A job shop welds racks and frames of steel tube in mixed batches. Its welders lose half their time to loading and turning the work. It needs an arc-welding robot cell in which one six-axis arm serves two turning stations, so that an operator loads one side while the arm welds the other.

The first job is a tacked rack, 640 by 555 mm, of tube up to 25 mm across. It has three long tubes, four rungs and 16 joints, each to be welded all round in one clamping. The torch works inside frames, among spatter and fume, and nothing on the arm may snag the work. Welding current must not pass through bearings or protective earth. The three axes that carry the arm need mechanical end stops to ISO 10218-1 that hold a runaway.

The buyer supplies the controller, the 350 A welding source, the fence and a concrete floor. The cell is mid-priced. The maker is a welding-automation integrator: tooling must pay for itself within a year's output, and fitters have only hand tools and a hoist.

| Need | Target or limit |
|---|---|
| Cells a year | 120 |
| Payload at the arm's flange, torch included | 6 kg, centred up to 100 mm off the flange |
| Reach, upright axis to wrist centre | at least 1,250 mm |
| Change of sides, with the torch clear of the work | at most 2 s |
| Load on each station | 250 kg, centred up to 100 mm off its axis |
| Half turn of a loaded station | at most 3.5 s |
| Height of the work at loading | 700 to 950 mm |
| Free room round every seam | at least 35 mm |
| Welding current | 350 A at 60 % duty |
| Wire | 1.2 mm, spool EN ISO 544 S300, 100 to 103 mm wide |
| Floor space, work turning, without the arm's reach | at most 3.5 by 3.0 m |
| Mass without work | at most 1,100 kg |

---

**Where the arm and the work stand**

The two stations can ride back to back on a turntable, or stand on either side of the arm. On a turntable, every change of sides swings two frames of about 100 kg and up to 500 kg of work. With fixed stations only the arm swings, and 2 s is within reach. I put the arm in the middle.

Each station's axis lies 1,065 mm from the arm's. The clamp handles are the furthest things that turn with a frame, about 520 mm out, so they come within 545 mm of the arm's axis. The turret's furthest rigid part, the wire guide's tip, turns at about 405 mm. That leaves 140 mm. The station axis is 770 mm high, which puts the rack's tubes at 850 mm.

The furthest joint lies √(1,330² + 340²) = 1,373 mm from the arm's axis. The torch tip is 372 mm ahead of the wrist centre. Leaned out at 45°, it lets the wrist stay at about 1,110 mm. I choose a shoulder 185 mm out, a lower arm of 570 mm, and a forearm of 640 mm set 170 mm above the elbow. Stretched, that is 185 + 570 + √(640² + 170²) = 1,417 mm.

**The torch cable goes through the arm**

A torch cable looped over the forearm is cheaper, but it catches on frames and clamps. I lead the 17 mm cable through a fixed 30 mm sleeve in the forearm's drive, between the two cheeks of the forearm, and through a hollow wrist. An endless swivel in the torch mount spares it the last axis's twist. The price is hollow reducers on J4 and J6, and a frameless motor in the wrist.

The spool could sit on the elbow, beside the feeder. Nearly 16 kg, 0.38 m out with the arm stretched, would add 59 N m at the shoulder, which J2 can't spare. The spool therefore rides on the turret, and a loose conduit takes the wire to the feeder on the elbow.

**What each axis must hold**

These link masses are estimates, to be checked by weighing. The arm is stretched level.

- J2 carries the payload, 6 kg at 1.47 m, 86 N m, and about 55 kg of links and feeder centred 0.65 m out, 351 N m. That makes 437 N m against 465 from a 1.5 kW motor through 121 to 1. The reducer is good for 600.
- J3 needs about 133 N m: payload 53, wrist 29, forearm 41, elbow 10. Its reducer gives 167.
- J4 needs about 19 N m with the wrist bent square, and has 50. The sealed hollow reducer takes 0.85 N m just to turn, so this motor has 400 W.
- J5 needs 13.8 N m for the payload at 0.235 m and 2.6 for the wrist. The motor gives 0.32 × 80 × 0.7 = 17.9 N m.
- J6 needs 5.9 N m even with 6 kg 100 mm off its axis, and has 14.
- J1 lifts nothing. Stretched, the arm and the motor's rotor come to about 86 kg m², which its 440 N m bring to 175°/s in 0.6 s.

J1's motor stands beside the axis and drives a hollow reducer through gears of 22 and 78 teeth, which leaves the centre free for the harness. J2 and J3 have motor and reducer in line. Belts let the J4 and J5 motors lie clear of the torch cable. Every axis has a brake.

**Iron below, aluminium above**

Base and turret are sand-cast in ductile iron: they take the blow of J1's stop, and their weight doesn't load J2. Lower arm, elbow, forearm and wrist are sand-cast in A356, because each kilogram there costs shoulder torque. At 120 a year I expect a pattern to pay, and a die not to. Each casting needs draft, cores that can be held, and 3 mm to machine. Pilots centre the links on the reducers, and diamond pins clock them.

**Stopping a runaway**

I estimate 402, 334 and 95 J for J1, J2 and J3, still to be tested. J1's pin bends a steel tongue, which is then renewed. J2 and J3 have polyurethane buffers of 375 and 115 J. My estimates count the motion alone: J2's buffer has 41 J left, which the motor's 465 N m use up in 5°. Push, weight and what the tongue absorbs must be worked out before release, and larger buffers or a stouter tongue chosen if needed. J2's push may reach 40 kN at 122 mm, so the pedestal sees 4.9 kN m. Eight anchors share it, with about 2.5 kN in the worst.

**The turning stations**

A frame held at one end only would load its reducer's bearing with 354 kg × 9.81 × 0.86 m = 3.0 kN m. A tailstock takes half the weight instead, in a self-aligning bearing. The drive must hold 250 × 9.81 × 0.1 = 245 N m, and about 15 more for the fixtures on one face. It gives 412.

Frames and beds are 70 mm square tube, sawn and welded. Welding pulls them out of line, so column cap and tail pad are faced afterwards in one set-up, and both end plates of a frame are bored on one axis. Plates are laser-cut, and columns bent to a U.

Each fixture plate has an 88 mm window under every rung. Vees and clamps stand midway between the rungs, which leaves √(44² + 33²) − 12.5 = 42.5 mm from each seam to the window's edge.

A 250 kg load swinging on the hoist could shift or tip a station that stood by its own weight, so eight M12 anchors hold each bed to the concrete through its foot tabs. A load that comes at 0.5 m/s and is stopped within 5 mm pushes with 250 × 0.5² / 0.005 = 12.5 kN. At a height of 0.95 m that makes 11.9 kN m, of which the station's weight holds 1.3. The other 10.6, over 0.755 m, pull with 14 kN on the four anchors of one side: 3.5 kN each, or 7 kN if two take it all. Speed and give are estimates, and the anchors' hold in the buyer's floor is to be tested.

**The way back for 350 A**

Laminate, 4 mm thick, insulates the frame from the drive disc and the tail bearing from its column. Two sprung copper brushes on the tail shaft take 175 A each, through leads of 50 mm² (3.5 A/mm²), to a return socket. The feed cable has 95 mm².

**Harness, assembly, service**

Power, signals, welding current and gas climb loosely through a 40 mm liner on J1's axis. At least 0.9 m shares the twist, at most 185° a metre, on cable made for 360. They enter the lower arm on J2's axis and leave on J3's.

Beds, columns and pedestal are welded, machined and painted first. Pedestal and beds are then anchored. Turret, elbow and wrist are built on the bench, with their reducers and motors, and joined upwards from the base. The frames hang on the drive discs before the tailstocks slide on. Brushes go in through a window in the tail's back. The return plate comes off with its socket, so its nut and lugs are tightened in the open. Belts lie under screwed covers, and each grease room has a filling and a draining or venting plug.

**Check against the brief**

- Volume, 120 a year: no piece needs a hard mould or press tool. That the patterns pay within a year isn't shown, and needs the foundry's prices.
- Payload: J3, J4 and J6 hold it on estimated masses. J2 has only 6 % in hand and J5 8 %, so this is to be tested; if the weighed links are too heavy, these axes need stronger motors.
- Reach: met, 1,417 mm against 1,250.
- Change of sides: about 1.6 s by calculation with the arm stretched, to be tested.
- Station load: met for the drive, 260 N m needed against 412; the frame's bending and its welds' fatigue have still to be worked out; clamps for heavy work come with its own fixture.
- Half turn: 2.6 s at 70°/s, about 3 s with ramps, to be tested.
- Loading height: met, 850 mm, within 700 to 950.
- Room round seams: met, 42.5 mm against 35.
- First job: not shown yet; each weld's path round the 16 joints must be run in the model, with harness and conduit clear of the work.
- Welding current: conductors and torch are rated for 350 A; the brushes' heating is to be tested, and the torch's maker must confirm 60 % duty.
- Bearings and earth: as drawn, the insulation leaves the welding current no way through them; the resistance is to be measured before release.
- Wire: met; a foam ring takes up widths from 100 to 103 mm.
- Floor space: met, about 3.2 by 2.7 m. The arm can reach past this outline, so the fence must stand further out. Whoever loads stands inside that reach, so before release each loading side needs a light curtain, reset from outside, that keeps the arm on the other side and this side's frame still. Safe loading is missed until then: the stopping times of arm and frames have to be measured, and from them follows how far out the curtains must stand in the buyer's fence. The buyer's controller must have safety-rated axis limits for the arm, and a safety-rated standstill for each station by itself; without them I don't release the cell.
- Mass: not shown, to be weighed. The first estimate is 150 + 25 + 85 + 2 × 350 = 960 kg, and the stations' pieces add up to some 70 kg more. That leaves 6 % below 1,100 kg; if weighing uses it up, the beds must be lightened.
- End stops: not shown until the sums above are complete, then to be tested.
- Price: not costed.

Some weak spots remain. J1's tongue and pin are spent in one runaway, and J2's ring must then be inspected. The torch cable has 480 mm between sleeve and stem and needs about 466 at J5's limits, so its length must be set with care. There it bends to a radius of 51 mm, three times its thickness; its maker must allow that, or J5's range must shrink. The model still lacks the light curtains.

design.py (build123d, millimetres) builds the pieces and their assembly, and ends with product, the parts list, where each made piece names the folder of its shop programs. Its other words: bodies: what moves as one, the first standing still; joins: how the copies of a body hold; joints: a tree, each at 0 in the pose drawn; stops: copies that meet at the end of a range; couples: gears, screws, belts and cables; cables: drawn only; order: each copy with the way it comes from, and how far; show: about six seconds of the product at work; stands: false if it is held, hung or bolted down; mounted: what a wall, door or bench holds; yearly: how many are made in a year; spec: the ratings, loads, sizes and flows of such a product; drives: what moves each axis; tools: tool points with their payload. Part 1 of 7:

FILE: design.py
"""Arc-welding cell: a six-axis hollow-wrist arm on a pedestal between two turning stations."""

import math
from bisect import bisect
from functools import cache
from itertools import accumulate
from types import SimpleNamespace as Sizes

from build123d import *


# ---------------------------------------------------------------- axes
FOOT_Z = 490  # the arm's foot above the floor
J2_X, J2_Z = 185, 415  # shoulder, from the middle of the foot
ARM_LENGTH = 570  # shoulder to elbow
J4_Z = 170  # forearm's axis above the elbow
FOREARM_LENGTH = 640  # elbow to wrist centre
FLANGE_X = 135  # wrist centre to tool flange
STATION_X, STATION_Z = 1065, 770
POSE = Sizes(j1=-77, j2=31, j3=-24, j4=-18, j5=47, left=32, right=0)
LIMITS = Sizes(j1=(-165, 165), j2=(-75, 135), j3=(-170, 83), j4=(-180, 180), j5=(-130, 130), j6=(-360, 360), station=(-180, 180))

# ---------------------------------------------------------------- screws and fits
PITCH = {3: 0.5, 4: 0.7, 5: 0.8, 6: 1, 8: 1.25, 10: 1.5, 12: 1.75, 16: 2, 20: 2.5}
CLEAR = {3: 3.4, 4: 4.5, 5: 5.5, 6: 6.6, 8: 9, 10: 11, 12: 13.5, 16: 18}
HEAD = {3: 5.5, 4: 7, 5: 8.5, 6: 10, 8: 13, 10: 16, 12: 18, 16: 24}
SINK = {3: 6.5, 4: 8, 5: 10, 6: 11, 8: 15, 12: 20}  # counterbores
SOCKET = {3: 2.5, 4: 3, 5: 4, 6: 5, 8: 6, 10: 8, 12: 10, 16: 14}
HEX_HEAD = {12: (18, 7.5)}  # across flats, height
WASHER = {m: Sizes(bore=bore, od=od, thick=thick) for m, bore, od, thick in [(4, 4.3, 9, 0.8), (5, 5.3, 10, 1), (6, 6.4, 12, 1.6), (10, 10.5, 20, 2), (12, 13, 24, 2.5)]}  # ISO 7089
GREASE_PLUG = Sizes(d=10, pitch=1, length=8, key=5, thread=12)  # DIN 906; two to each grease room, to fill and to drain
SLIP = 0.04  # taken off every spigot
BEARING_FIT = 0.01  # added to every journal: k5
END_FLOAT = 0.5  # behind the outer ring of a floating bearing
LEAD_IN = 0.8
PILOT = 3  # depth of a centring recess
STOCK, DRAFT = 3, 1.5  # on castings
CORD, GROOVE_DEPTH, GROOVE_WIDTH = 2, 1.6, 2.8  # O-rings
ZERO_HOLE = Sizes(large=6, small=4, deep=8)  # reamed on both sides of each joint; a pin or a bridge gauge enters both at the axis's zero
OVERRUN = 3  # every stop meets so many degrees past its axis's range
STOP_PIN = Sizes(r=165, d=32, height=16, m=20, stud=25, key=10, key_deep=6, boss=40, top=184)  # under the turret
STOP_RING = Sizes(rim=3, play=0.5, corner=3)  # under the case screws of J2 and J3


def ring(pcd, count, between=False):
    """Points on a bolt circle; between turns it by half a step."""
    return [(pcd / 2 * math.cos(a), pcd / 2 * math.sin(a)) for k in range(count) for a in [(k + between / 2) * math.tau / count]]


def corners(width, height):
    return [(i * width / 2, j * height / 2) for i in (-1, 1) for j in (-1, 1)]


def facing(way, x=0, y=0, z=0):
    """The plane through a point that looks along an axis."""
    return Plane((x, y, z), (0, 1, 0) if "X" in way else (1, 0, 0), [int(way[0] + "1") * (way[1] == a) for a in "XYZ"])


def radial(centre, r, degrees):
    """The plane that touches a drum about y, so many degrees above +x."""
    out = Vector(1, 0, 0).rotate(Axis.Y, -degrees)
    return Plane(Vector(centre) + out * r, (0, 1, 0), out)


def shifted(points, by):
    return [(x + by[0], y + by[1]) for x, y in points]


# ---------------------------------------------------------------- bought drives, insides
# Servo motors with brake and absolute encoder: z = 0 is the flange's face, the shaft points to +z.
SERVO_130 = Sizes(frame=130, flange=13, pilot=110, spigot=6, pcd=145, m=8, length=215, shaft=22, reach=55, key=8)
SERVO_130_SHORT = Sizes(**{**vars(SERVO_130), "length": 148})
SERVO_100 = Sizes(frame=100, flange=11, pilot=95, spigot=6, pcd=115, m=8, length=180, shaft=19, reach=45, key=6)
SERVO_60 = Sizes(frame=60, flange=7, pilot=50, spigot=3, pcd=70, m=5, length=155, shaft=14, reach=30, key=0)
SERVO_40 = Sizes(frame=40, flange=6, pilot=30, spigot=2.5, pcd=46, m=4, length=108, shaft=8, reach=25, key=0)
KEY_HEIGHT, FLAT = 3, 0.5  # a key stands out of its shaft; a flat is cut into it
COLLAR = Sizes(step=3, proud=1)  # a motor shaft's shoulder, which stands out of the spigot
PLUG_HEIGHT, POWER_PLUG, SIGNAL_PLUG = 24, 62, 16  # the sockets, from the motor's back
POWER_SOCKET_D, SIGNAL_SOCKET_D = 28, 18
HYBRID_PLUG = Sizes(large=18, proud=1, small=12, short=6)  # the two small motors have one keyed plug for all
J2_POWER_PLUG = Sizes(z=POWER_PLUG, socket=POWER_SOCKET_D, d=36, height=54, grip=12, lead=9)  # they stand on the J2 motor, with their cable clamps
J2_SIGNAL_PLUG = Sizes(z=SIGNAL_PLUG, socket=SIGNAL_SOCKET_D, d=26, height=48, grip=12, lead=7)
# Reducers with their own output bearing: z = 0 is the back of the flange, the output looks to +z. tail: (diameter, z) steps of the input shaft; pin: the diamond pin that clocks the link on the output.
CYCLOID_50C = Sizes(od=222, flange=20, pcd=204, n=8, m=10, body=182, back=15, front=50, out=160, face=55, out_pcd=125, out_n=8, out_m=10, out_deep=20, pin=Sizes(d=8, length=20, pcd=125), shaft=66, bore=52, tail=[(78, -27)], in_pcd=65, in_m=5, in_deep=10, motor=None, ratio=32.54)
CYCLOID_60N = Sizes(od=183, flange=22, pcd=168, n=16, m=8, body=150, back=24, front=41, out=130, face=47, out_pcd=100, out_n=12, out_m=10, out_deep=20, pin=Sizes(d=8, length=20, pcd=112), shaft=36, bore=0, tail=[(36, -45)], in_pcd=0, motor=SERVO_130, ratio=121)
CYCLOID_40E = Sizes(od=190, flange=22, pcd=175, n=12, m=8, body=160, back=24, front=41, out=140, face=47, out_pcd=104, out_n=6, out_m=12, out_deep=22, pin=Sizes(d=8, length=20, pcd=104), shaft=36, bore=0, tail=[(36, -45)], in_pcd=0, motor=SERVO_130, ratio=121)
CYCLOID_20E = Sizes(od=145, flange=20, pcd=134, n=12, m=6, body=123, back=24, front=37, out=105, face=43, out_pcd=74, out_n=6, out_m=10, out_deep=20, pin=Sizes(d=8, length=20, pcd=84), shaft=32, bore=0, tail=[(32, -66)], in_pcd=0, motor=SERVO_100, ratio=121)
WAVE_32 = Sizes(od=147, flange=11, pcd=132, n=12, m=5, body=115, back=32, front=22, out=97, face=26, out_pcd=64, out_n=8, out_m=5, out_deep=11, pin=Sizes(d=5, length=12, pcd=80), shaft=44, bore=36, tail=[(54, -41)], in_pcd=45, in_m=4, in_deep=7.5, motor=None, ratio=50)
WAVE_17_FLAT = Sizes(od=74, flange=7, pcd=66, n=8, m=3, body=56, back=0, front=16, out=42, face=20, out_pcd=26, out_n=6, out_m=4, out_deep=7, pin=Sizes(d=3, length=10, pcd=30), shaft=12, bore=0, tail=[(8, -19.5)], in_pcd=0, motor=None, ratio=80)
WAVE_17 = Sizes(od=84, flange=7, pcd=74, n=8, m=3, body=64, back=28, front=17, out=54, face=20, out_pcd=40, out_n=6, out_m=3, out_deep=7, pin=Sizes(d=4, length=10, pcd=40), shaft=24, bore=19, tail=[(33, -49), (26, -72.5), (23, -78)], in_pcd=0, motor=None, ratio=50)
# HTD 3M belts and pulleys
BELT_PITCH, BELT_WIDTH, BELT_BACK, BELT_LAND = 3, 9, 0.8, 0.38
BELT_TOOTH = [(0.6, 1.1), (1, 0)]  # half a tooth: along the belt, below the land
PULLEY_FACE, PULLEY_RIM, PULLEY_HUB, SET_SCREW_M = 10.3, 1.2, 6.5, 4
PULLEY_MIDDLE = PULLEY_HUB + PULLEY_RIM + PULLEY_FACE / 2
J4_BELT = Sizes(teeth=140, small=50, large=80, centres=111.6)
J5_BELT = Sizes(teeth=216, small=30, large=30, centres=279)

# ---------------------------------------------------------------- pedestal and floor ducts
FLOOR_PLATE = Sizes(width=560, depth=600, thick=15, corner=30)
ANCHORS = corners(500, 430) + corners(380, 530)
ANCHOR_M = 12
FLOOR_EYE, FLOOR_EYE_M = [(-115, 240)], 8
EYE_BOLT = {8: Sizes(shank=13, collar=20, eye=20, wire=8), 12: Sizes(shank=20.5, collar=30, eye=30, wire=12)}  # DIN 580
PEDESTAL, PEDESTAL_WALL, PEDESTAL_TOP = 230, 8, 20
PEDESTAL_HEIGHT = FOOT_Z - PEDESTAL_TOP - FLOOR_PLATE.thick
VENT = 20
CROSS_DUCT = Sizes(width=90, leg=40, length=1440, thick=2, y=1100)
REAR_DUCT = Sizes(width=220, leg=40, length=750, thick=2)
DUCT_NOTCH = Sizes(width=130, height=24, corner=6, places=[(1, 0), (-1, 0), (-1, -600), (-1, 600)])  # in the cross duct: front or rear leg, and where along it
DUCT_MOUTH = Sizes(width=80, length=130, corner=15, y=290)  # in the rear duct's roof
LANES = Sizes(power=(17, 0, 10), signal=(9, -13, 0), weld=(18, 0, -9.5), gas=(9, 13, 0), earth=(4, -13, 10))  # the harness: diameter and place in its grommets
GROMMET_HOLE = 48

# ---------------------------------------------------------------- base: x to the front, z = 0 on the foot
FOOT, FOOT_THICK, FOOT_M, FOOT_LUG, FOOT_SPOT = 340, 20, 16, 90, 32
FOOT_BOLTS = corners(300, 300)
FOOT_DOWELS, FOOT_DOWEL = [(120, 150), (-120, -150)], 10  # a round pin and a diamond pin
BASE_R, BASE_HEIGHT, BASE_WALL = 147, 135, 11
BASE_BACK, BASE_BOX_WIDTH, BASE_BOX_HEIGHT, BASE_BOX_FLOOR = -240, 230, 125, 8  # connector box
J1_SEAT = 143  # the turret's underside
J1_OUT = J1_SEAT - CYCLOID_50C.face
BASE_BOSS_Z, BASE_BOSS_SPOT = 68, 148  # under the carrier
PANEL = Sizes(width=224, height=110, thick=6, z=62, window=(186, 80), m=5)
PANEL_FACE = facing("-X", BASE_BACK, 0, PANEL.z)
PANEL_SCREWS = corners(206, 94)
PANEL_SOCKETS = [(-42, 17), (36, 20), (60, -20), (75, 20)]  # motor power, encoders, welding current, gas
SOCKET_HOLE, WELDING_HOLE = 24, 30
POWER_SOCKET = Sizes(length=113, width=43, flange=5, cut=(86, 35), screws=corners(103, 32), m=4, hood=93, top=85, gland=105)  # heavy-duty connector, size 16B
BOARD = Sizes(width=120, height=32, thick=1.6, at=(-27, -21), hole=3.2, standoff=8, plug=(-45, 0), peg=2.64, pegs=[(-11.25, 13), (35.23, 1)])  # encoder battery
BOARD_SCREWS = corners(110, 22)
J1_SLEEVE = Sizes(od=50, bore=44, flange=76, thick=6, top=226, pcd=64, m=5, seal_z=10, edge=1)
J1_LINER = Sizes(bore=40, lip=3, flare=1.2, play=0.3)  # the harness turns freely in it
# J1's stop lies on the connector box. A runaway bends its tapered tongue aside, and the stop is then renewed; root and waist: x and half width
J1_STOP = Sizes(back=-58, front=26, tip=53, width=140, gap=80, root=(-30, 14), waist=(20, 8), corner=6, height=15, screws=corners(24, 110), m=8, sink=9, seat=(104, 150, 11, 5), wall=11)
J1_STOP_SEAT = facing("+Z", -206, 0, BASE_BOX_HEIGHT - 2)
J1_ZERO_Y, J1_ZERO_BOSS = -141, 18
BASE_ZERO, TURRET_J1_ZERO = facing("+Z", 0, J1_ZERO_Y, BASE_HEIGHT), facing("-Z", 0, J1_ZERO_Y, J1_SEAT)
FACE_SEAL = Sizes(d=90, cord=3, width=4, depth=2.3)  # keeps the J1 grease from the screw holes
# J1's grease goes in at one plug of the deck, its air leaves at the other, and old grease is pushed down through the reducer into a sump and out through a rib of the base
J1_SUMP = Sizes(d=80, deep=3, hole=8, r=35)
J1_DRAIN = Sizes(r=148.5, z=77, turn=112.5, rib=26, deep=115)
DRAIN_PLUG = Sizes(d=12, pitch=1.5, length=10, key=6, thread=15)  # DIN 906
J1_DRAIN_FACE, J1_SUMP_HOLE = (Plane(Rot(0, 0, J1_DRAIN.turn) * plane.location) for plane in (facing("+X", J1_DRAIN.r, 0, J1_DRAIN.z), facing("+Z", J1_SUMP.r, 0, J1_OUT)))
EARTH, EARTH_M, EARTH_LUG = facing("-Z", -43, 18, BASE_BOSS_Z), 5, Sizes(od=10, thick=1, barrel=5.5, length=16, turn=202)
J1_SEAL = Sizes(od=72, width=8)
MODULE, GEAR_TEETH, PINION_TEETH, BACKLASH = 2, 78, 22, 0.1
GEAR_WIDTH, GEAR_BORE, GEAR_RECESS, GEAR_SINK = 16, 53, 76, 5.5
PINION_WIDTH, PINION_HUB, PINION_SCREW_Z, PINION_SCREW_M = 20, 35, 29, 6
GEAR_Z = J1_SEAT - CYCLOID_50C.tail[0][1] - PILOT
PINION_Z = GEAR_Z - (PINION_WIDTH - GEAR_WIDTH) / 2

# ---------------------------------------------------------------- turret: x toward the shoulder, y toward the motors
J1_MOTOR_X, DECK_Z = -MODULE * (GEAR_TEETH + PINION_TEETH) / 2, 222
PINION_LENGTH = DECK_Z - SERVO_130.spigot - COLLAR.proud - PINION_Z  # up to the shaft's shoulder
TURRET_R = 186
TURRET_RIM = [(TURRET_R, 160), (181, 171), (172, 176), (168, 184), (158, 188), (0, 204)]  # r, z
DECK_ROWS = [(-228, 100, 229, -90, 90, 6, 0), (-150, 100, 229, -92, 92, 6, 0), (-60, 100, 229, -92, 92, 6, 0), (20, 100, 229, -90, 90, 6, 0), (95, 100, 229, -60, 60, 6, 0)]
NECK_ROWS = [(160, 30, 180, -74, 74, 3, 0), (195, 38, 188, -66, 66, 3, 0), (255, 54, 216, -48, 48, 3.2, 0), (320, 78, 250, -35, 35, 3.5, 0), (375, 96, 268, -32, 32, 3.5, 0)]
TURRET_WALL = 10
TURRET_BOSS, TURRET_GATE = 28, (-102, 0)  # round each screw of the J1 reducer, and where the iron runs in
TURRET_BAND_R = 110  # the band that joins and feeds these bosses
GEAR_ROOM, GEAR_ROOF, PINION_ROOM, PINION_WALL = 170, 190, 58, 9
SHOULDER_R, SHOULDER_HALF = 104, 38
J1_MOTOR_FACE = facing("+Z", J1_MOTOR_X, 0, DECK_Z)
J1_CASE_FACE = facing("-Z", 0, 0, J1_SEAT)
J2_MOTOR_FACE = facing("+Y", J2_X, SHOULDER_HALF, J2_Z)
J2_CASE_FACE = facing("-Y", J2_X, -SHOULDER_HALF, J2_Z)
SPOOL_PAD = facing("+Y", -45, 86, 211)
SPOOL_PAD_WIDTH, SPOOL_PAD_SCREWS = 116, [(-35, 0), (0, 0), (35, 0)]
DECK_CUT, SPOOL_PAD_CUT = (290, 220, 12, -105), (140, 30, 11, 0, -4)  # what the mill clears: width, height, corner, middle
DRAINS, DRAIN, DRAIN_SINK = [(-100, -72), (-100, 72), (-192, 0)], 6.6, (14, 6)  # through the deck; they also hold the casting on the mill
J1_GREASE, J2_GREASE = [facing("+Z", 12, y, DECK_Z) for y in (-56, 56)], [radial((J2_X, 0, J2_Z), SHOULDER_R, a) for a in (90, -20)]
J2_ROOM_R = 77
TURRET_J2_ZERO = radial((J2_X, 0, J2_Z), SHOULDER_R, 0)
HARNESS_PLATE = Sizes(width=64, length=100, corner=12, thick=3, spacer=10, screws=[(0, -42), (0, 42)], m=5)  # guides the harness over the J1 sleeve
# Potted harness splitters: the two trunks are moulded into one end, each as (diameter, y); on top stand plugs and moulded leads, each as (diameter, height, x, y)
SPLITTER = Sizes(height=44, m=5, lug=6, ear=13, inlet_z=28, boot=2)
LARGE_SPLITTER = Sizes(length=148, width=48, screws=[(-67, 0), (67, 0)], inlets=[(19, 14), (11, -15)],
                       outlets=[(38, 56, -40, 0), (27, 46, 6, 0), (12, 8, 38, -14), (10, 8, 53, -14), (12, 8, 38, 14), (10, 8, 53, 14), (7, 8, 38, 0)])
SMALL_SPLITTER = Sizes(length=92, width=44, screws=[(-39, 0), (39, 0)], inlets=[(19, 12), (11, -12)], outlets=[*[(11, 8, x, y) for y in (12, -12) for x in (-20, 0, 20)], (8, 8, -10, 0)])
TURRET_SPLITTER = Plane((-192, 0, DECK_Z), (0, 1, 0), (0, 0, 1))

# ---------------------------------------------------------------- lower arm: x from shoulder to elbow, z backward
ARM_IN = -SHOULDER_HALF - CYCLOID_60N.face  # on both carriers
ARM_MID, ARM_OUT, ARM_WALL = -132, -178, 8
ARM_ROWS = [(x, z0, z1, -half, half, 4.5, 0) for x, z0, z1, half in [(-101, -101, 101, 41), (10, -99, 104, 41), (70, -70, 122, 41), (140, -47, 127, 40), (210, -38, 126, 39), (330, -31, 120, 38), (450, -39, 103, 38), (515, -68, 90, 39), (560, -85, 86, 39), (655, -85, 85, 39)]]
ARM_ENDS = dict(start=(101, "z"), end=(85, "z"), at=Plane.XZ.offset(-ARM_MID))
HUB_R, HUB_MOUTH, HUB_FLOOR, HUB_SPOT = 78, 126, -107, 124
HUB_CAP = Sizes(d=152, thick=3, pcd=140, m=5)
HUB_HOLDS, HUB_SINK = [(0, -19), (0, 19)], (20, 4)  # sunk holes in each hub's floor hold the casting on the mill
ARM_BOSS = facing("+Y", 415, ARM_IN + PILOT, 15)  # a plugged M8 for a cable clip, not for lifting
J2_STOP = Sizes(unit=CYCLOID_60N, thick=10, ear=30, root=30, r=122, at=15, turns=[90 - a for a in LIMITS.j2[::-1]])  # where the block stands on the arm, and how far the arm turns on the ring
STOP_BLOCK = Sizes(length=60, width=50, height=50, screws=corners(36, 30), m=8, sink=11)  # lies in a pocket of the arm, whose walls take the blow
STOP_POCKET = Sizes(floor=-96, deep=6, play=0.1, corner=6, wall=20, pad=(84, 92, 10, 0, -6))
BUFFER = Sizes(d=50, length=50, plate=4, cap=8, m=10, stud=16, z=33)  # stops the stretched arm with its payload at full speed
J3_STOP = Sizes(unit=CYCLOID_20E, thick=12, ear=20, root=15, x=ARM_LENGTH, r=95, at=136, turns=[90 + a for a in LIMITS.j3])  # where the lug stands on the arm
STOP_LUG = Sizes(inner=70, outer=101, spread=12, root=-104, top=-63, corner=2, bevel=5)  # cast on the arm; its flanks lie so many degrees off its middle
J3_BUFFER = Sizes(d=32, length=40, plate=5, cap=5, m=6, stud=10)  # on both flanks of the J3 ring's ear
J2_STOP_SIDE = radial((0, STOP_POCKET.floor, 0), J2_STOP.r, J2_STOP.at)
J2_STOP_SEAT = Plane(J2_STOP_SIDE.origin, J2_STOP_SIDE.y_dir, (0, 1, 0))  # its x runs round the axis, its y outward
BUFFER_FACES = [facing(side, way * STOP_BLOCK.length / 2, 0, BUFFER.z) for side, way in (("+X", 1), ("-X", -1))]
J3_BUFFER_FACES = [Plane(Rot(0, 0, J3_STOP.at + turn + way * (OVERRUN + STOP_LUG.spread)) * facing(side, J3_STOP.r, way * J3_BUFFER.length, J3_STOP.thick / 2).location) for side, way, turn in zip(("+Y", "-Y"), (-1, 1), J3_STOP.turns)]
ARM_ZEROS = [radial((0, ARM_MID, 0), 100, -90), radial((ARM_LENGTH, ARM_MID, 0), 86, 45)]
ARM_EARTH = facing("-Y", 24, HUB_FLOOR, LANES.earth[2])

# ---------------------------------------------------------------- elbow: x along the forearm, z up to its axis
ELBOW_R, ELBOW_MOTOR_Y = 80, 38
ELBOW_CASE_Y = ARM_IN + CYCLOID_20E.face
TUBE_R, TUBE_BACK, J4_SEAT, ELBOW_WALL = 74, 52, 208, 7
EAR_R, EAR_FRONT, EAR_DROP = 54, 73, 6  # the J4 motor's ear, turned down by EAR_DROP degrees
WEB_ROWS = [(-52, 8, 56, -28, 28, 3, 0), (0, 24, 118, -33, 33, 3.5, 0), (28, 40, 152, -35, 35, 3.5, 0), (66, 56, 192, -38, 38, 3.5, 0), (98, 60, 202, -46, 46, 3.5, 0), (135, 62, 202, -54, 54, 3.5, 0)]
J3_MOTOR_FACE = facing("+Y", 0, ELBOW_MOTOR_Y, 0)
J3_CASE_FACE = facing("-Y", 0, ELBOW_CASE_Y, 0)
J4_CASE_FACE = facing("+X", J4_SEAT, 0, J4_Z)
BELT_FACE = facing("-X", TUBE_BACK, 0, J4_Z).rotated((-EAR_DROP, 0, 0))  # its x runs toward the J4 motor
J3_GREASE = [radial((0, 0, 0), ELBOW_R, a) for a in (115, -90)]
ELBOW_ZEROS = [radial((0, 0, 0), ELBOW_R, 135), facing("+Z", J4_SEAT - 10, 0, J4_Z + TUBE_R)]
HARNESS_PAD, HARNESS_PAD_D = facing("-Y", 100, -48, 70), 22  # the harness is clipped on here, where the lower arm never comes
HARNESS_CLIP = Sizes(d=38, thick=2, width=20, screw=30, end=40, m=6)
# The arm, 165 kg with feeder and torch, hangs level from an eye bolt DIN 580 M12 (340 kg) in this boss, with J2 20 degrees back and the forearm level. In service the thread is plugged.
LIFTING = Sizes(m=12, boss=34, wall=24, plug=12)
LIFTING_FACE = facing("+Z", 105, 0, J4_Z + TUBE_R + 4)
FEEDER_PAD = facing("-X", -86, 0, 18)
FEEDER_PAD_SCREWS, FEEDER_PAD_CUT = corners(40, 28), (84, 76, 11)
J4_WINDOW = 64
J4_PLATE = Sizes(width=62, height=92, thick=5, corner=28, slots=corners(16, 78), m=5, motor=SERVO_60)
TENSION = 3  # travel in the motor plates' slots
J4_BEARING = Sizes(bore=60, od=78, width=10)
J4_PULLEY_X = 43
J4_SPACER = Sizes(bore=60.1, od=67, length=TUBE_BACK - J4_PULLEY_X)  # between pulley and bearing
DRIVE_TUBE = Sizes(od=63, bore=53, flange=6.5, back=22)
J4_INPUT_X = J4_SEAT + WAVE_32.tail[0][1]
BELT_COVER = Sizes(depth=74, wall=5, rim=10, edge=14, scallop=7, m=5, taper=3)
BELT_COVER_SCREWS = [(-33, -57), (-33, 57), (66, -54), (66, 54), (157, 0)]
J4_SLEEVE = Sizes(od=34, bore=30, flange=62, thick=5, length=274, pcd=50, m=4)

# ---------------------------------------------------------------- forearm: x along its axis, z up the arch
J4_OUT = J4_SEAT + WAVE_32.face
FOREARM_HUB = Sizes(r=68, front=252, floor=250, spot=88, seat=74, bore=44)
SLEEVE_BUSH = Sizes(bore=J4_SLEEVE.od + 0.5, flange=52, thick=3, length=FOREARM_HUB.floor - J4_OUT, play=0.1)  # keeps the sleeve off the spinning input
FOREARM_ROWS = [(x, z0, z1, -half, half, n, 0) for x, z0, z1, half, n in [(240, -62, 62, 62, 2.2), (264, -60, 87, 84, 3), (295, -51, 106, 98, 4), (350, -38, 111, 100, 4), (390, -31, 108, 100, 4), (435, -26, 99, 100, 4), (490, -29, 82, 100, 4.4), (556, -46, 63, 100, 5), (600, -53, 56, 100, 5), (632, -54, 54, 100, 5), (694, -54, 54, 100, 5)]]
CHEEK_IN, CHEEK_SEAT, CHEEK_FLOOR, CHEEK_OUT = 49.5, 58.5, 60, 70
CHANNEL = [(276, -90), (730, -90), (730, 115), (484, 115), (484, 72), (442, 86), (442, 38), (276, 38)]  # x, z of the room between the cheeks
MOTOR_ROOM = [(296, 44), (435, 44), (435, 88), (380, 99), (296, 96)]
POCKET = [(288, 20), (410, 20), (480, -2), (550, -28), (605, -39), (656, -39), (679, -16), (679, 16), (656, 39), (590, 40), (490, 62), (402, 90), (326, 91), (288, 78)]  # under the covers
COVER_ROWS = [(x, z0, z1, -21, 21, 6, 0) for x, z0, z1 in [(256, 5, 90), (315, 7, 99), (350, 8, 102), (400, 7, 100), (440, 0, 90), (490, -17, 74), (550, -39, 59), (600, -48, 51), (634, -49, 49), (689, -49, 49)]]
COVER_ENDS = dict(start=(36, "z"), end=(49, "z"))
COVER = Sizes(room=16.5, seat=8, m=4, boss=7)
COVER_SCREWS = [(277, 46), (360, 18), (446, 77), (500, -10), (574, 43), (566, -33)]
J5_MOTOR_Z = 66
J5_SLOPE = math.degrees(math.asin(J5_MOTOR_Z / J5_BELT.centres))
J5_MOTOR_X = FOREARM_LENGTH - J5_BELT.centres * math.cos(math.radians(J5_SLOPE))
J5_MOTOR_FACE = facing("-Y", J5_MOTOR_X, -CHEEK_SEAT, J5_MOTOR_Z)
J5_CASE_FACE = facing("-Y", FOREARM_LENGTH, -CHEEK_SEAT, 0)
J5_PLATE = Sizes(width=72, height=42, thick=4, corner=10, slots=[(-29, -6), (29, -6)], m=4, motor=SERVO_40)
J5_PLATE_SEAT, J5_WINDOW = (78, 45), (46, 44)
J5_PULLEY_Y = -66
J5_BEARING = Sizes(bore=50, od=65, width=7)
J5_BEARING_FACE = facing("+Y", FOREARM_LENGTH, CHEEK_FLOOR, 0)
CABLE_HOLE, CABLE_SLOT = facing("+Y", 323, CHEEK_OUT, 29), (32, 24, 8)  # a J6 socket passes beside the other two leads
COUPLING = Sizes(d=16, boot=11, length=44, grip=32, m=12, thread=8, lead=5)  # M12 plugs and sockets of J6, IEC 61076-2-111 S and -101 A, under the near cover
COUPLING_CLIP = Sizes(d=COUPLING.d, thick=1.4, width=12, screw=16, end=22, m=5, at=(-8, -22))
COUPLING_FLOOR = Plane(facing("+Y", 470, CHEEK_FLOOR, 34).location * Rot(0, 0, 17))  # its x runs along the pocket, toward the wrist
COUPLING_SCREWS = [(x, 0) for x in COUPLING_CLIP.at]
FOREARM_HOLDS = [(312, 56), (312, 72), (422, 54), (418, 72)]  # through the motor room, under the covers: they hold the casting on the mill
J5_ZERO_R = 46
FOREARM_J4_ZERO, FOREARM_J5_ZERO = facing("+Z", J4_OUT + PILOT, 0, FOREARM_HUB.r), facing("+Y", FOREARM_LENGTH + J5_ZERO_R, CHEEK_OUT)

# ---------------------------------------------------------------- wrist: x from its centre toward the tool
WRIST_HALF, EAR_IN, EAR_SEAT, WRIST_EAR_R = 47.5, 37.5, 38.5, 33
WRIST_BACK, J6_SEAT, WRIST_FRONT, WRIST_BACK_SPOT = 36, 105, 114, 74
DOME = [(37, 30), (46, 44), (52.5, 62), (54, 80), (52.5, 100), (47, 120)]  # r, x
J5_OUT = -CHEEK_SEAT - WAVE_17_FLAT.flange + WAVE_17_FLAT.face
TRUNNION = Sizes(spigot=36, deep=5, bore=26, lip=54, thick=3, pcd=43, m=3)
J5_SPACER = Sizes(bore=50.1, od=55, length=CHEEK_FLOOR - J5_BEARING.width - WRIST_HALF - 0.1)  # between ear and bearing
STATOR = Sizes(od=60, stack=10, length=19, bore=43, gap=0.6, x=58, shoulder=57)
STATOR_LINER = Sizes(od=STATOR.od - 0.1, bore=57.6, length=7, edge=0.4)  # the stack's stop; it insulates the rear end winding, which stands 1.8 from the metal
BRAKE = Sizes(od=56, length=14, flange=72, thick=3, disc=46, flats=24, lead_r=25.2, lead_d=3.6, spigot=1.5)
WRIST_CAP = Sizes(d=72, length=15, room=54, floor=4.5, hole=22, boss=28, high=2.5, pcd=64, m=3)
J6_SEAL = Sizes(od=24, width=3)  # shuts the motor, brake and encoder off from the fume
STEM_BUSH = Sizes(bore=18, head=3, nose=5, play=0.2)  # behind the seal; it takes the torch cable's side pull, and keeps the stem off the spinning motor shaft
J6_GLAND = Sizes(m=8, pitch=1, flats=11, height=9, r=22.5, turn=27)  # one for the motor's phases, one for encoder and brake
J6_GLANDS = [(-J6_GLAND.r * math.cos(a), J6_GLAND.r * math.sin(a)) for a in map(math.radians, (J6_GLAND.turn, -J6_GLAND.turn))]
WRIST_EARTH, WRIST_EARTH_SPOT = facing("-X", -31.5, (WRIST_HALF + EAR_IN) / 2), 14  # a bare face on the near ear's rim
WRIST_EARTH_M, WRIST_LUG = 4, Sizes(od=8, thick=1, barrel=4, length=14)
WRIST_ZEROS = [(J5_ZERO_R, 0), (J6_SEAT - 6, 0)]  # for J5 and J6, in the side of the wrist
ENCODER = Sizes(od=38, width=5, x=27.5, board=1.6, screws=[(-22, 0), (22, 0)], m=3)
TOOL_FLANGE = Sizes(d=90, length=19, skirt=66, bore=20, pcd=76, m=5, pilot=28, sink=4)
INSULATOR_THICK = 5
FLANGE_ZERO = facing("+X", TOOL_FLANGE.d / 2, 0, -7)
TORCH_PIN = Sizes(d=5, glue=0.03, length=16, deep=6, at=[(0, TOOL_FLANGE.pcd / 2)])  # clocks the torch; ceramic, as the torch is live
MOUNT = Sizes(d=78, length=66, nose=84, stem=18, flange=10, pilot=24, spigot=2)
SWIVEL = Sizes(d=28, start=12, end=40)  # the stem's bearing and current contact in the mount
NECK_SEAT = Sizes(m=22, pitch=1.5, length=10, collar=20, thick=3, key=3)  # the nut draws the keyed neck onto the mount
TORCH_BUSH = Sizes(bore=5.2, od=7, length=9.8, flange=10, thick=1.5)  # insulates each screw from the torch
TORCH_PATH = [(255, 0), (296, 10), (334, -4)]  # the swan neck's x, z
TORCH_TIP = (372, -19)

# ---------------------------------------------------------------- wire feeder and spool
FEEDER_BRACKET = Sizes(thick=6, radius=8, length=184, width=110, leg=76, leg_width=64, top=66, y=-20)
FEEDER_X, FEEDER_PAD_THICK = -190, 6
FEEDER_SCREWS = [(-50, 18), (50, 18)]
FEED_ROLLS, FEED_ROLL_D = (-33, 33), 38
ELBOW_SPLITTER = Plane((-190, -52, FEEDER_BRACKET.top - FEEDER_BRACKET.thick), (-1, 0, 0), (0, 0, -1))
SPOOL_X, SPOOL_Z = -47, 434
SPOOL = Sizes(d=300, width=100, bore=50.5, core=200, coil=280, wall=4, drive=10, drive_r=44.5, drive_deep=20)  # EN ISO 544, S300, with its smallest bore and width; the widest has 103
SPOOL_TOP = 604
SPOOL_BRACKET = Sizes(thick=8, outline=[(-102, 201), (12, 201), (40, 300), (86, 446), (100, SPOOL_TOP), (-100, SPOOL_TOP), (-125, 434)], corner=14, hole=12)
SPOOL_LEDGE = Sizes(length=170, width=90, thick=8, corner=6, peg=8, peg_length=30, peg_at=[(-35, 10)])
SPINDLE = Sizes(d=50, collar=70, shoulder=2, length=130, m=12)
# The spool's drive hole takes the drag ring round, whose sprung pad rubs on the spindle. A set screw sets the drag, 1 N m as drawn, whatever the spool's width
DRAG_RING = Sizes(od=130, bore=SPINDLE.d + 0.2, width=20, m=12, hole=10.2, thread=18, screw=12)
DRAG_PAD, DRIVE_PIN = Sizes(d=10, length=10), Sizes(d=8, length=30, deep=15)
CUSHION = Sizes(od=88, free=11, thick=8.5)  # soft foam, squeezed under the cover, keeps the spool on the ring: with 16 N at 100 wide, and 30 N at 103
DRAG_SPRING = Sizes(od=10, wire=1.5, coils=6, free=23, fitted=(DRAG_RING.od - SPINDLE.d) / 2 - DRAG_PAD.length - DRAG_RING.screw)  # presses with 70 N
DRAG_HOLE, DRIVE_HOLE = facing("+X", DRAG_RING.od / 2, 0, DRAG_RING.width / 2), [(0, SPOOL.drive_r)]
SPINDLE_PIN = Sizes(d=5, length=16, deep=9, r=16)  # clocks the cover and the guide arm
SPOOL_COVER = Sizes(d=316, depth=118, wall=1.3, edge=12, taper=3, wire_hole=20, turn=60)
GUIDE_ARM = Sizes(thick=6, hub=55, outline=[(0, 40), (-100, 66), (-170, 104), (-232, 72), (-288, 14), (-280, 8), (-228, 46), (-156, 28), (-30, -40)])
WIRE_CLIP = Sizes(d=6, thick=1.2, width=10, screw=10, end=15, m=4, x=-222, y=60)  # holds the wire's conduit on the guide arm's back
FEEDER_INLET = Sizes(x=-112, d=12, length=16)  # push-in fitting for the conduit

# ---------------------------------------------------------------- stations: y along the bed, the axis above x = 0
TUBE, TUBE_WALL, RAIL_WALL = 70, 4, 8  # beds and frames; the frames' rails are thick enough to tap
BED_FRONT, BED_BACK, BED_WIDTH = -1260, 1140, 680
TAB = Sizes(length=140, width=80, thick=10, hole=14, out=50)
TAB_Y = (-1265, -490, 290, 1010)
BED_CROSS_Y = (-1225, -1045, -490, 290, 955, 1105)
BED_TOP = TAB.thick + TUBE
TREAD = Sizes(thick=4, back=925, pitch=50, length=34, width=9, height=1.2)
DUCT_Y, DUCT_HOLE = -1150, 25  # the encoder's cable passes here into the bed
SOCKET_SCREW = Sizes(m=5, inset=12)  # holds the socket block in the rail's end
BED_SOCKET_X = 19  # its sockets for servo power and encoder
COLUMN = Sizes(width=284, depth=200, thick=6, front=-1240, top=616, port=50, port_z=155, lead=10)
COLUMN_FOOT = Sizes(width=304, depth=230, thick=12, corner=4, hole=60, gap=1, y=COLUMN.front + COLUMN.depth / 2)  # leads the drive's torque into two ties
COLUMN_Z = BED_TOP + COLUMN_FOOT.thick
SHOULDER = Sizes(width=350, depth=260, y=-1120, cap=12, foot=8, opening=(150, 110), corner=8, m=12)
SHOULDER_SCREWS, EYES = corners(304, 210), [(-152, -10), (152, -10)]
HEAD_Z = COLUMN.top + SHOULDER.cap + SHOULDER.foot
HOOD = Sizes(width=246, depth=250, height=264, thick=3, radius=4.5, front=-1244, m=6)
HEAD_WALL, HEAD_BACK = 20, HOOD.front + HOOD.depth
HEAD_WIDTH = HOOD.width - 2 * HOOD.thick - 0.2
HOOD_SCREWS_Z, LID_SCREWS_X = (40, 224), (-60, 60)
GUSSET = Sizes(length=150, height=190, thick=8, x=108)
ADAPTER = Sizes(d=196, length=52, sink=14, grease_z=39)
STATION_GREASE = [facing(side, 0, way * ADAPTER.d / 2, ADAPTER.grease_z) for side, way in (("+Y", 1), ("-Y", -1))]
HEAD_SPOT = Sizes(d=194, deep=2)  # the reducer's face, cut after welding
STATION_SEAT = HEAD_BACK - HEAD_WALL + HEAD_SPOT.deep - CYCLOID_40E.flange
STATION_ZERO = [(80, 72)]
DISC = Sizes(d=200, thick=26, spigot=40, high=4, sink=13, m=12)
DISC_Y = STATION_SEAT + CYCLOID_40E.face - PILOT
DISC_SCREWS = corners(110, 110)
END_PLATE = Sizes(width=260, height=170, thick=18, corner=30, pilot=50, deep=8, spigot=6)
ISOLATION = 4  # laminate at both ends of a frame keeps the welding current out of the bearings and the earth cores
FRAME_BUSH = Sizes(bore=12.1, od=14, length=17.8, flange=24, thick=3)  # insulates each screw there
FRAME_FRONT = DISC_Y + DISC.thick + ISOLATION + END_PLATE.thick
FRAME_LENGTH, FRAME_WIDTH = 1680, 914
RAIL_Y = (-490, 230)
TAIL = Sizes(front=930, top=868, plate=15, hole=66, foot=10, pad=15, width=350, m=12)
TAIL_SCREWS = corners(320, 50)
TAIL_Z = BED_TOP + TAIL.pad + TAIL.foot
TAIL_SHAFT = Sizes(d=60, journal=50, length=238, seat=130, flange=100, thick=10, screws=ring(80, 6), m=8)
TAIL_COVER = Sizes(width=194, height=154, thick=3, window=(160, 120, 10), screws=corners(176, 136), m=5)  # over the brushes; the return plate has the same outline and window
RETURN_Z = 230  # the socket for the welding return, on a plate that comes off the tail's back with it
RETURN_LUG = Sizes(od=18.5, thick=2.6, barrel=12.4, crimp=18, length=37, spread=35)  # two, on the socket's inner end
RETURN_BOLT = Sizes(m=10, length=20, flats=15, head=9.2, flange=22.3, edge=1.5)  # DIN 6921
TAIL_BEARING = Sizes(side=143, bolts=111, hole=16, m=12, flange=18, hub=112, height=40, ring=62.5, inner=(3, 54.6), screw_m=10, screw_z=45.6, screw_turns=(-60, 60))  # UCF210
BRUSH_HOLDER = Sizes(length=88, width=50, height=76, bore=36, deep=62, gap=2, fork=16, fork_deep=20, screws=[(20, -28), (20, 28)], m=6, sink=13, sink_deep=34)  # two inside each tail
BRUSH = Sizes(length=34, horn=7, stem=8, total=88, spring=16, lead=15)  # bedded to the tail shaft over 1,000 mm2, in graphite grease
FIXTURE = Sizes(width=160, length=790, thick=12, m=8, locator=45, clamp=-40, step=40, rows=16)
FIXTURE_X, FIXTURE_Y = (-310, -45, 310), sum(RAIL_Y) / 2
FIXTURE_SCREWS = corners(100, RAIL_Y[1] - RAIL_Y[0])
RAIL_EAR = Sizes(length=64, width=60, thick=8, corner=4, m=8)  # at each end of a rail; the outer fixture plates butt against them
LOCATOR = Sizes(length=56, width=25, height=25, vee=9.5, screws=[(-19, 0), (19, 0)], m=6)
CLAMP_SCREWS = corners(32, FIXTURE.step)
WORK = Sizes(d=25, wall=2, length=640, rungs=4, pitch=140)
RUNG_Y = [(k - (WORK.rungs - 1) / 2) * WORK.pitch for k in range(WORK.rungs)]
LOCATOR_Y = (-WORK.pitch, WORK.pitch)  # midway between the rungs; each long tube's clamp stands midway between its two vees
FIXTURE_WINDOW = Sizes(width=88, back=-6, corner=10)  # under each rung, so that the torch reaches all round its joints
END_STOP = Sizes(d=10, length=50, play=0.25)  # at both ends of the middle tube
CLAMP_PAD = Sizes(d=16, height=8, squeeze=0.04)  # the spindle is set to press with 600 N when the clamp is shut
WORK_Z = TUBE / 2 + FIXTURE.thick + LOCATOR.height - LOCATOR.vee + WORK.d / math.sqrt(2)


# ================================================================ lofted bodies
def section(x, y0, y1, z0, z1, n, mid, slope, side):
    """The outline across X at x: y0 to y1 wide at height mid, z0 to z1 high. n: 2 an ellipse, 3 full, 6 nearly square; (above, below) if they differ. Both halves lean in from mid by slope, the draft."""
    y, half, edges = (y0 + y1) / 2, (y1 - y0) / 2, []
    for high, power in zip((z1 - mid, z0 - mid), n if isinstance(n, tuple) else (n, n)):
        if abs(high) < 1e-6:
            edges.append(Edge.make_line((x, y1, mid), (x, y0, mid)))
            continue
        lean = min(slope * abs(high), 0.6 * half)
        turns = [k * math.pi / 400 for k in range(401)]
        rise = [abs(math.sin(t)) ** (2 / power) if 0 < k < 400 else 0 for k, t in enumerate(turns)]
        fine = [Vector(x, y + (half - lean * r) * math.copysign(abs(math.cos(t)) ** (2 / power), math.cos(t)), mid + high * r) for t, r in zip(turns, rise)]
        run = [0, *accumulate((b - a).length for a, b in zip(fine, fine[1:]))]
        spots = [(bisect(run, s := run[-1] * k / 12) - 1, s) for k in range(1, 12)]
        points = [fine[0], *(fine[i] + (fine[i + 1] - fine[i]) * ((s - run[i]) / (run[i + 1] - run[i])) for i, s in spots), fine[-1]]
        ways = [Vector(0, -lean, way * high).normalized() * (run[-1] / 12) for way in (1, -1)]
        edges.append(Edge.make_spline(points, ways, parameters=list(range(13)), scale=False))
    return Wire([edges[side < 0], Edge.make_line((x, y0, mid), (x, y1, mid))] if side else edges)


def rounded(s, depth, how):
    """Rows that close the end s over depth: a "dome", a barrel about "y" or "z" (which narrows at its tip, for draft), or "flat" with an edge of that radius."""
    x, y0, y1, z0, z1, n, mid = s
    y, out = (y0 + y1) / 2, []
    for f in (0.12, 0.2, 0.3, 0.4, 0.5, 0.6, 0.7, 0.8, 0.87, 0.93, 0.97, 0.99, 1):
        fy, fz = {"dome": (f, f), "y": (1, f), "z": (f, 1 - (1 - f) ** 4 * 1.3), "flat": (1, 1)}[how]
        edge = abs(depth) * (1 - f) * (how == "flat")
        out.append((x + depth * (1 - math.sqrt(1 - f * f)), y + (y0 - y) * fy + edge, y + (y1 - y) * fy - edge, mid + (z0 - mid) * fz + edge, mid + (z1 - mid) * fz - edge, n, mid))
    return out


def even(rows):
    """Rows at even steps, on curves that pass through the given ones and never overshoot them: a loft through uneven sections bulges."""
    flat = [(*r[:5], *(r[5] if isinstance(r[5], tuple) else (r[5], r[5])), r[6]) for r in rows]
    steps = [math.hypot(b[0] - a[0], max(abs(v - u) for u, v in zip(a[1:5], b[1:5]))) for a, b in zip(flat, flat[1:])]
    rates = [[(v - u) / h for u, v in zip(a, b)] for a, b, h in zip(flat, flat[1:], steps)]
    slopes = [rates[0], *([2 * p * q / (p + q) if p * q > 0 else 0 for p, q in zip(a, b)] for a, b in zip(rates, rates[1:])), rates[-1]]
    out, count = [], min(max(round(sum(steps) / 15), 20), 40)
    for i in range(count):
        s, k = i * sum(steps) / (count - 1), 0
        while k < len(steps) - 1 and s > steps[k]:
            s, k = s - steps[k], k + 1
        t, h = s / steps[k], steps[k]
        r = [(1 + 2 * t) * (1 - t) ** 2 * a + t * (1 - t) ** 2 * h * p + t * t * (3 - 2 * t) * b + t * t * (t - 1) * h * q for a, b, p, q in zip(flat[k], flat[k + 1], slopes[k], slopes[k + 1])]
        out.append((*r[:5], (r[5], r[6]), r[7]))
    return out


def laid(rows, wall, start, end, past):
    rows = [(*r[:5], r[5] if len(r) > 5 else 2.5, r[6] if len(r) > 6 else (r[3] + r[4]) / 2) for r in rows]
    if wall:
        slope = lambda k, i: (rows[min(k + 1, len(rows) - 1)][i] - rows[max(k - 1, 0)][i]) / (rows[min(k + 1, len(rows) - 1)][0] - rows[max(k - 1, 0)][0])
        rows = [(r[0], *(r[i] + wall * math.hypot(1, slope(k, i)) * (1 if i % 2 else -1) for i in range(1, 5)), *r[5:]) for k, r in enumerate(rows)]
    for way, how in ((1, start), (-1, end)):
        first, rest = (rows[0], rows[1:]) if way > 0 else (rows[-1], rows[-2::-1])
        first = (first[0] + way * (wall if how else -past * bool(wall)), *first[1:])
        rows = ((rounded(first, way * max(how[0] - wall, 1), how[1]) if how else [first]) + rest)[::way]
    return even(rows)


def body(rows, wall=0.0, start=None, end=None, side=0, past=1.0, draft=1.5, at=Plane.XY):
    """A smooth solid along X through rows (x, y0, y1, z0, z1, n, mid); n and mid may be left off; mid = z0 (a flat bottom) is for solid bodies with square or dome ends only.
    start, end: (depth, "dome", "y", "z" or "flat") closes that end inside the first or last x, round or with an edge radius, and the next row lies further in than depth; None cuts it square and leaves it open.
    With wall: the room inside, which runs past an open end. side: 1 or -1 gives only what lies above or below mid; a room then reaches 1 past it, so that a half shell is the one less the other. at: where X, Y and Z lie."""
    rows = [(*r[:6], r[6] - side * bool(wall)) for r in laid(rows, wall, start, end, past)]
    near = [(rows[max(k - 1, 0)], rows[min(k + 1, len(rows) - 1)]) for k in range(len(rows))]
    steep = [min(math.hypot(1, max(abs(b[1] - a[1]), abs(b[2] - a[2])) / (b[0] - a[0])), 4) for a, b in near]
    return Solid.make_loft([at * section(*r, math.tan(math.radians(draft)) * s, side) for r, s in zip(rows, steep)])


# ================================================================ features, used inside BuildPart
ADD, CUT, KEEP = Mode.ADD, Mode.SUBTRACT, Mode.INTERSECT
XY, MIDDLE = Plane.XY, [(0, 0)]


def spots(plane, points):
    return [plane.location * Pos(x, y) for x, y in points]


def rod(plane, d, z0, z1, points=MIDDLE, mode=ADD):
    with Locations(*spots(plane.offset((z0 + z1) / 2), points)):
        Cylinder(d / 2, abs(z1 - z0), mode=mode)


def block(x0, x1, y0, y1, z0, z1, mode=ADD):
    with Locations(((x0 + x1) / 2, (y0 + y1) / 2, (z0 + z1) / 2)):
        Box(abs(x1 - x0), abs(y1 - y0), abs(z1 - z0), mode=mode)


def drilled(plane, d, depth, points=MIDDLE):
    rod(plane, d, 0, -depth, points, CUT)


def thread_depth(m, engaged):
    return math.ceil(engaged + 3.5 * PITCH[m])


def tapped(plane, m, engaged, points=MIDDLE):
    """Blind threads for screws that go in so far."""
    drilled(plane, m, thread_depth(m, engaged), points)


def turned(profile, plane=XY, mode=ADD):
    """A profile of (r, z) revolved about the plane's normal."""
    with BuildSketch(Plane(plane.origin, plane.x_dir, -plane.y_dir), mode=Mode.PRIVATE) as half:
        Polygon(*[p for k, p in enumerate(profile) if p != profile[k - 1]], align=None)
    revolve(half.sketch, Axis(plane.origin, plane.z_dir), mode=mode)


def seat(plane, d, depth):
    """A fitted bore with its lead-in."""
    turned([(0, 0), (d / 2 + LEAD_IN, 0), (d / 2, -LEAD_IN), (d / 2, -depth), (0, -depth)], plane, CUT)


def zero_hole(plane, d=ZERO_HOLE.small, depth=ZERO_HOLE.deep, points=MIDDLE):
    rod(plane, d, 2, -depth, points, CUT)


def out_pin(u, side=1):
    """The dowel between two screws of a reducer's output; side is -1 on a face that looks at the reducer."""
    x, y = ring(u.pin.pcd, u.out_n, u is not WAVE_32)[0]
    return [(x, side * y)]


def pin_depth(u):
    return u.pin.length / 2 + 2

def sunk(plane, sink, deep, points):
    """Holes that end in the drill's point, such as those for the heads of the screws that hold a casting on the mill."""
    for at in spots(plane, points):
        turned([(0, 0), (sink / 2, 0), (sink / 2, -deep), (0, -deep - 0.3 * sink)], Plane(at), CUT)


def grease_port(plane, wall):
    rod(plane, GREASE_PLUG.d, 1, -GREASE_PLUG.thread, mode=CUT)
    drilled(plane, GREASE_PLUG.d - GREASE_PLUG.pitch, wall + 2)


def groove(d, z):
    """The (r, z) corners of an O-ring's groove in a spigot, along +z."""
    r = d / 2
    return [(r, z - GROOVE_WIDTH / 2), (r - GROOVE_DEPTH, z - GROOVE_WIDTH / 2), (r - GROOVE_DEPTH, z + GROOVE_WIDTH / 2), (r, z + GROOVE_WIDTH / 2)]


def outline(points, radius=0):
    with BuildSketch(mode=Mode.PRIVATE) as shape:
        area = sum(a[0] * b[1] - b[0] * a[1] for a, b in zip(points, points[1:] + points[:1]))
        Polygon(*(points if area > 0 else points[::-1]), align=None)
        if radius:
            fillet(shape.vertices(), radius)
    return shape.sketch.face()


def oblong(width, height, radius=0, x=0, y=0):
    return outline([(x + i * width / 2, y + j * height / 2) for i, j in ((-1, -1), (1, -1), (1, 1), (-1, 1))], radius)


def clipped(width, height, corner):
    """A rectangle with its corners cut off."""
    w, h = width / 2, height / 2
    return outline([(w, h - corner), (w - corner, h), (corner - w, h), (-w, h - corner), (-w, corner - h), (corner - w, -h), (w - corner, -h), (w, corner - h)])


def pear(r0, r1, centres):
    """Two circles and their tangents."""
    s = (r0 - r1) / centres
    c = math.sqrt(1 - s * s)
    a, b = (r0 * s, r0 * c), (centres + r1 * s, r1 * c)
    return Face(Wire([Edge.make_three_point_arc(a, (-r0, 0), (a[0], -a[1])), Edge.make_line((a[0], -a[1]), (b[0], -b[1])), Edge.make_three_point_arc((b[0], -b[1]), (centres + r1, 0), b), Edge.make_line(b, a)]))


def prism(shape, z0, z1, plane=XY, mode=ADD, taper=0):
    """An outline at z0, drawn to z1."""
    face = plane.offset(z0) * (shape if (shape.normal_at().Z > 0) == (z1 > z0) else -shape)
    extrude(face, abs(z1 - z0), taper=taper, mode=mode)


def drafted(shape, half, plane=Plane.XZ, mode=ADD):
    """An outline on the parting, drawn both ways with draft."""
    for way in (1, -1):
        prism(shape, 0, way * half, plane, mode, DRAFT)


def ridge(plane, reach=200):
    """Trims the stock beyond a plane to a low roof, which gives it draft on both sides of a parting at y = 0."""
    drop = reach * math.tan(math.radians(1.1))
    prism(outline([(-reach, -drop), (0, 0), (reach, -drop), (reach, 60), (-reach, 60)]), -reach, reach, Plane(plane.origin, (0, 1, 0), Vector(0, 1, 0).cross(plane.z_dir)), CUT)


def barrel(plane, r, z0, z1):
    """A cast drum that is widest on its plane, the parting."""
    slope = math.tan(math.radians(DRAFT))
    turned([(0, z0), (r + slope * z0, z0), (r, 0), (r - slope * z1, z1), (0, z1)], plane)


def channel(width, leg, length, thick):
    """Sheet bent to a U: the web lies on z = 0, the bends run along y."""
    with BuildSketch(Plane.XZ, mode=Mode.PRIVATE) as cut:
        add(oblong(width, 2 * leg, 2 * thick + thick / 2, y=leg))
        add(oblong(width - 2 * thick, 2 * leg - 2 * thick, thick + thick / 2, y=leg), mode=CUT)
        add(oblong(2 * width, 2 * leg, y=2 * leg), mode=CUT)
    extrude(cut.sketch, length / 2, both=True)


def box_tube(side, wall, length):
    """Square tube along y, about its middle."""
    prism(oblong(side, side, 2 * wall), -length / 2, length / 2, Plane.XZ)
    prism(oblong(side - 2 * wall, side - 2 * wall, wall), -length / 2, length / 2, Plane.XZ, CUT)


def involute(teeth):
    """Spur teeth of 20 degrees, one of them on +x."""
    r = MODULE * teeth / 2
    base, root, tip = r * math.cos(math.radians(20)), r - 1.25 * MODULE, r + MODULE
    inv = lambda radius: math.tan(a := math.acos(min(base / radius, 1))) - a
    half = lambda radius: (math.pi * MODULE / 2 - BACKLASH) / (2 * r) + inv(r) - inv(radius)
    at = lambda radius, angle: (radius * math.cos(angle), radius * math.sin(angle))
    low, step, edges = max(base, root + 0.5), math.tau / teeth, []
    flank = [low + (tip - low) * k / 4 for k in range(5)]
    foot = half(low) + 0.3 / root
    for a in (k * step for k in range(teeth)):
        up, down = [at(q, a - half(q)) for q in flank], [at(q, a + half(q)) for q in flank[::-1]]
        edges += [Edge.make_line(at(root, a - foot), up[0]), Edge.make_spline([Vector(p) for p in up]), Edge.make_line(up[-1], down[0]), Edge.make_spline([Vector(p) for p in down]), Edge.make_line(down[-1], at(root, a + foot)), Edge.make_line(at(root, a + foot), at(root, a + step - foot))]
    return Face(Wire(edges))


# ================================================================ castings: the outside as cast, its cores, then the machining
@cache
def base_outside():
    lean = (BASE_HEIGHT + STOCK) * math.tan(math.radians(DRAFT))
    floor, inner = J1_OUT + PILOT, BASE_R - BASE_WALL
    with BuildPart() as cast:
        turned([(0, -STOCK), (BASE_R + lean, -STOCK), (BASE_R, BASE_HEIGHT - 3), (BASE_R - 3, BASE_HEIGHT), (0, BASE_HEIGHT)])
        for x, y in corners(FOOT - FOOT_LUG, FOOT - FOOT_LUG):
            prism(oblong(FOOT_LUG, FOOT_LUG, 18, x, y), -STOCK, FOOT_THICK + 2, taper=DRAFT)
        back = BASE_BACK - 5.5
        prism(oblong(-back - 60, BASE_BOX_WIDTH + 6, 12, (back - 60) / 2), -STOCK, BASE_BOX_HEIGHT, taper=DRAFT)
        turned([(0, floor), (inner - 7, floor), (inner - 2, floor + 5), (inner, BASE_HEIGHT), (0, BASE_HEIGHT)], mode=CUT)  # well for the J1 reducer
    return cast.part


@cache
def base_cores():
    inner, roof, boss = BASE_R - BASE_WALL + 2, J1_OUT + PILOT - 12, BASE_BOSS_Z - 2
    with BuildPart() as core:
        turned([(0, -STOCK), (inner, -STOCK), (inner - 2, roof - 6), (inner - 8, roof), (90, roof), (78, boss), (0, boss)])
        prism(oblong(150, BASE_BOX_WIDTH - 26, 10, BASE_BACK + 12 + 75), -STOCK, roof - 1, taper=DRAFT)  # cable tunnel
        prism(oblong(74, BASE_BOX_WIDTH - 28, 10, BASE_BACK + 12.5 + 37), -STOCK, BASE_BOX_HEIGHT - 12, taper=DRAFT)
        block(BASE_BACK, 12 - FOOT / 2, -BASE_BOX_WIDTH, BASE_BOX_WIDTH, -STOCK, BASE_BOX_FLOOR, CUT)  # the box has a floor where it overhangs the pedestal
        prism(Rot(0, 0, J1_DRAIN.turn) * oblong(BASE_R, J1_DRAIN.rib, 0, BASE_R / 2 + 10), boss + 0.5, roof + 1, mode=CUT, taper=-DRAFT)  # rib for the drain
    return [core.part]
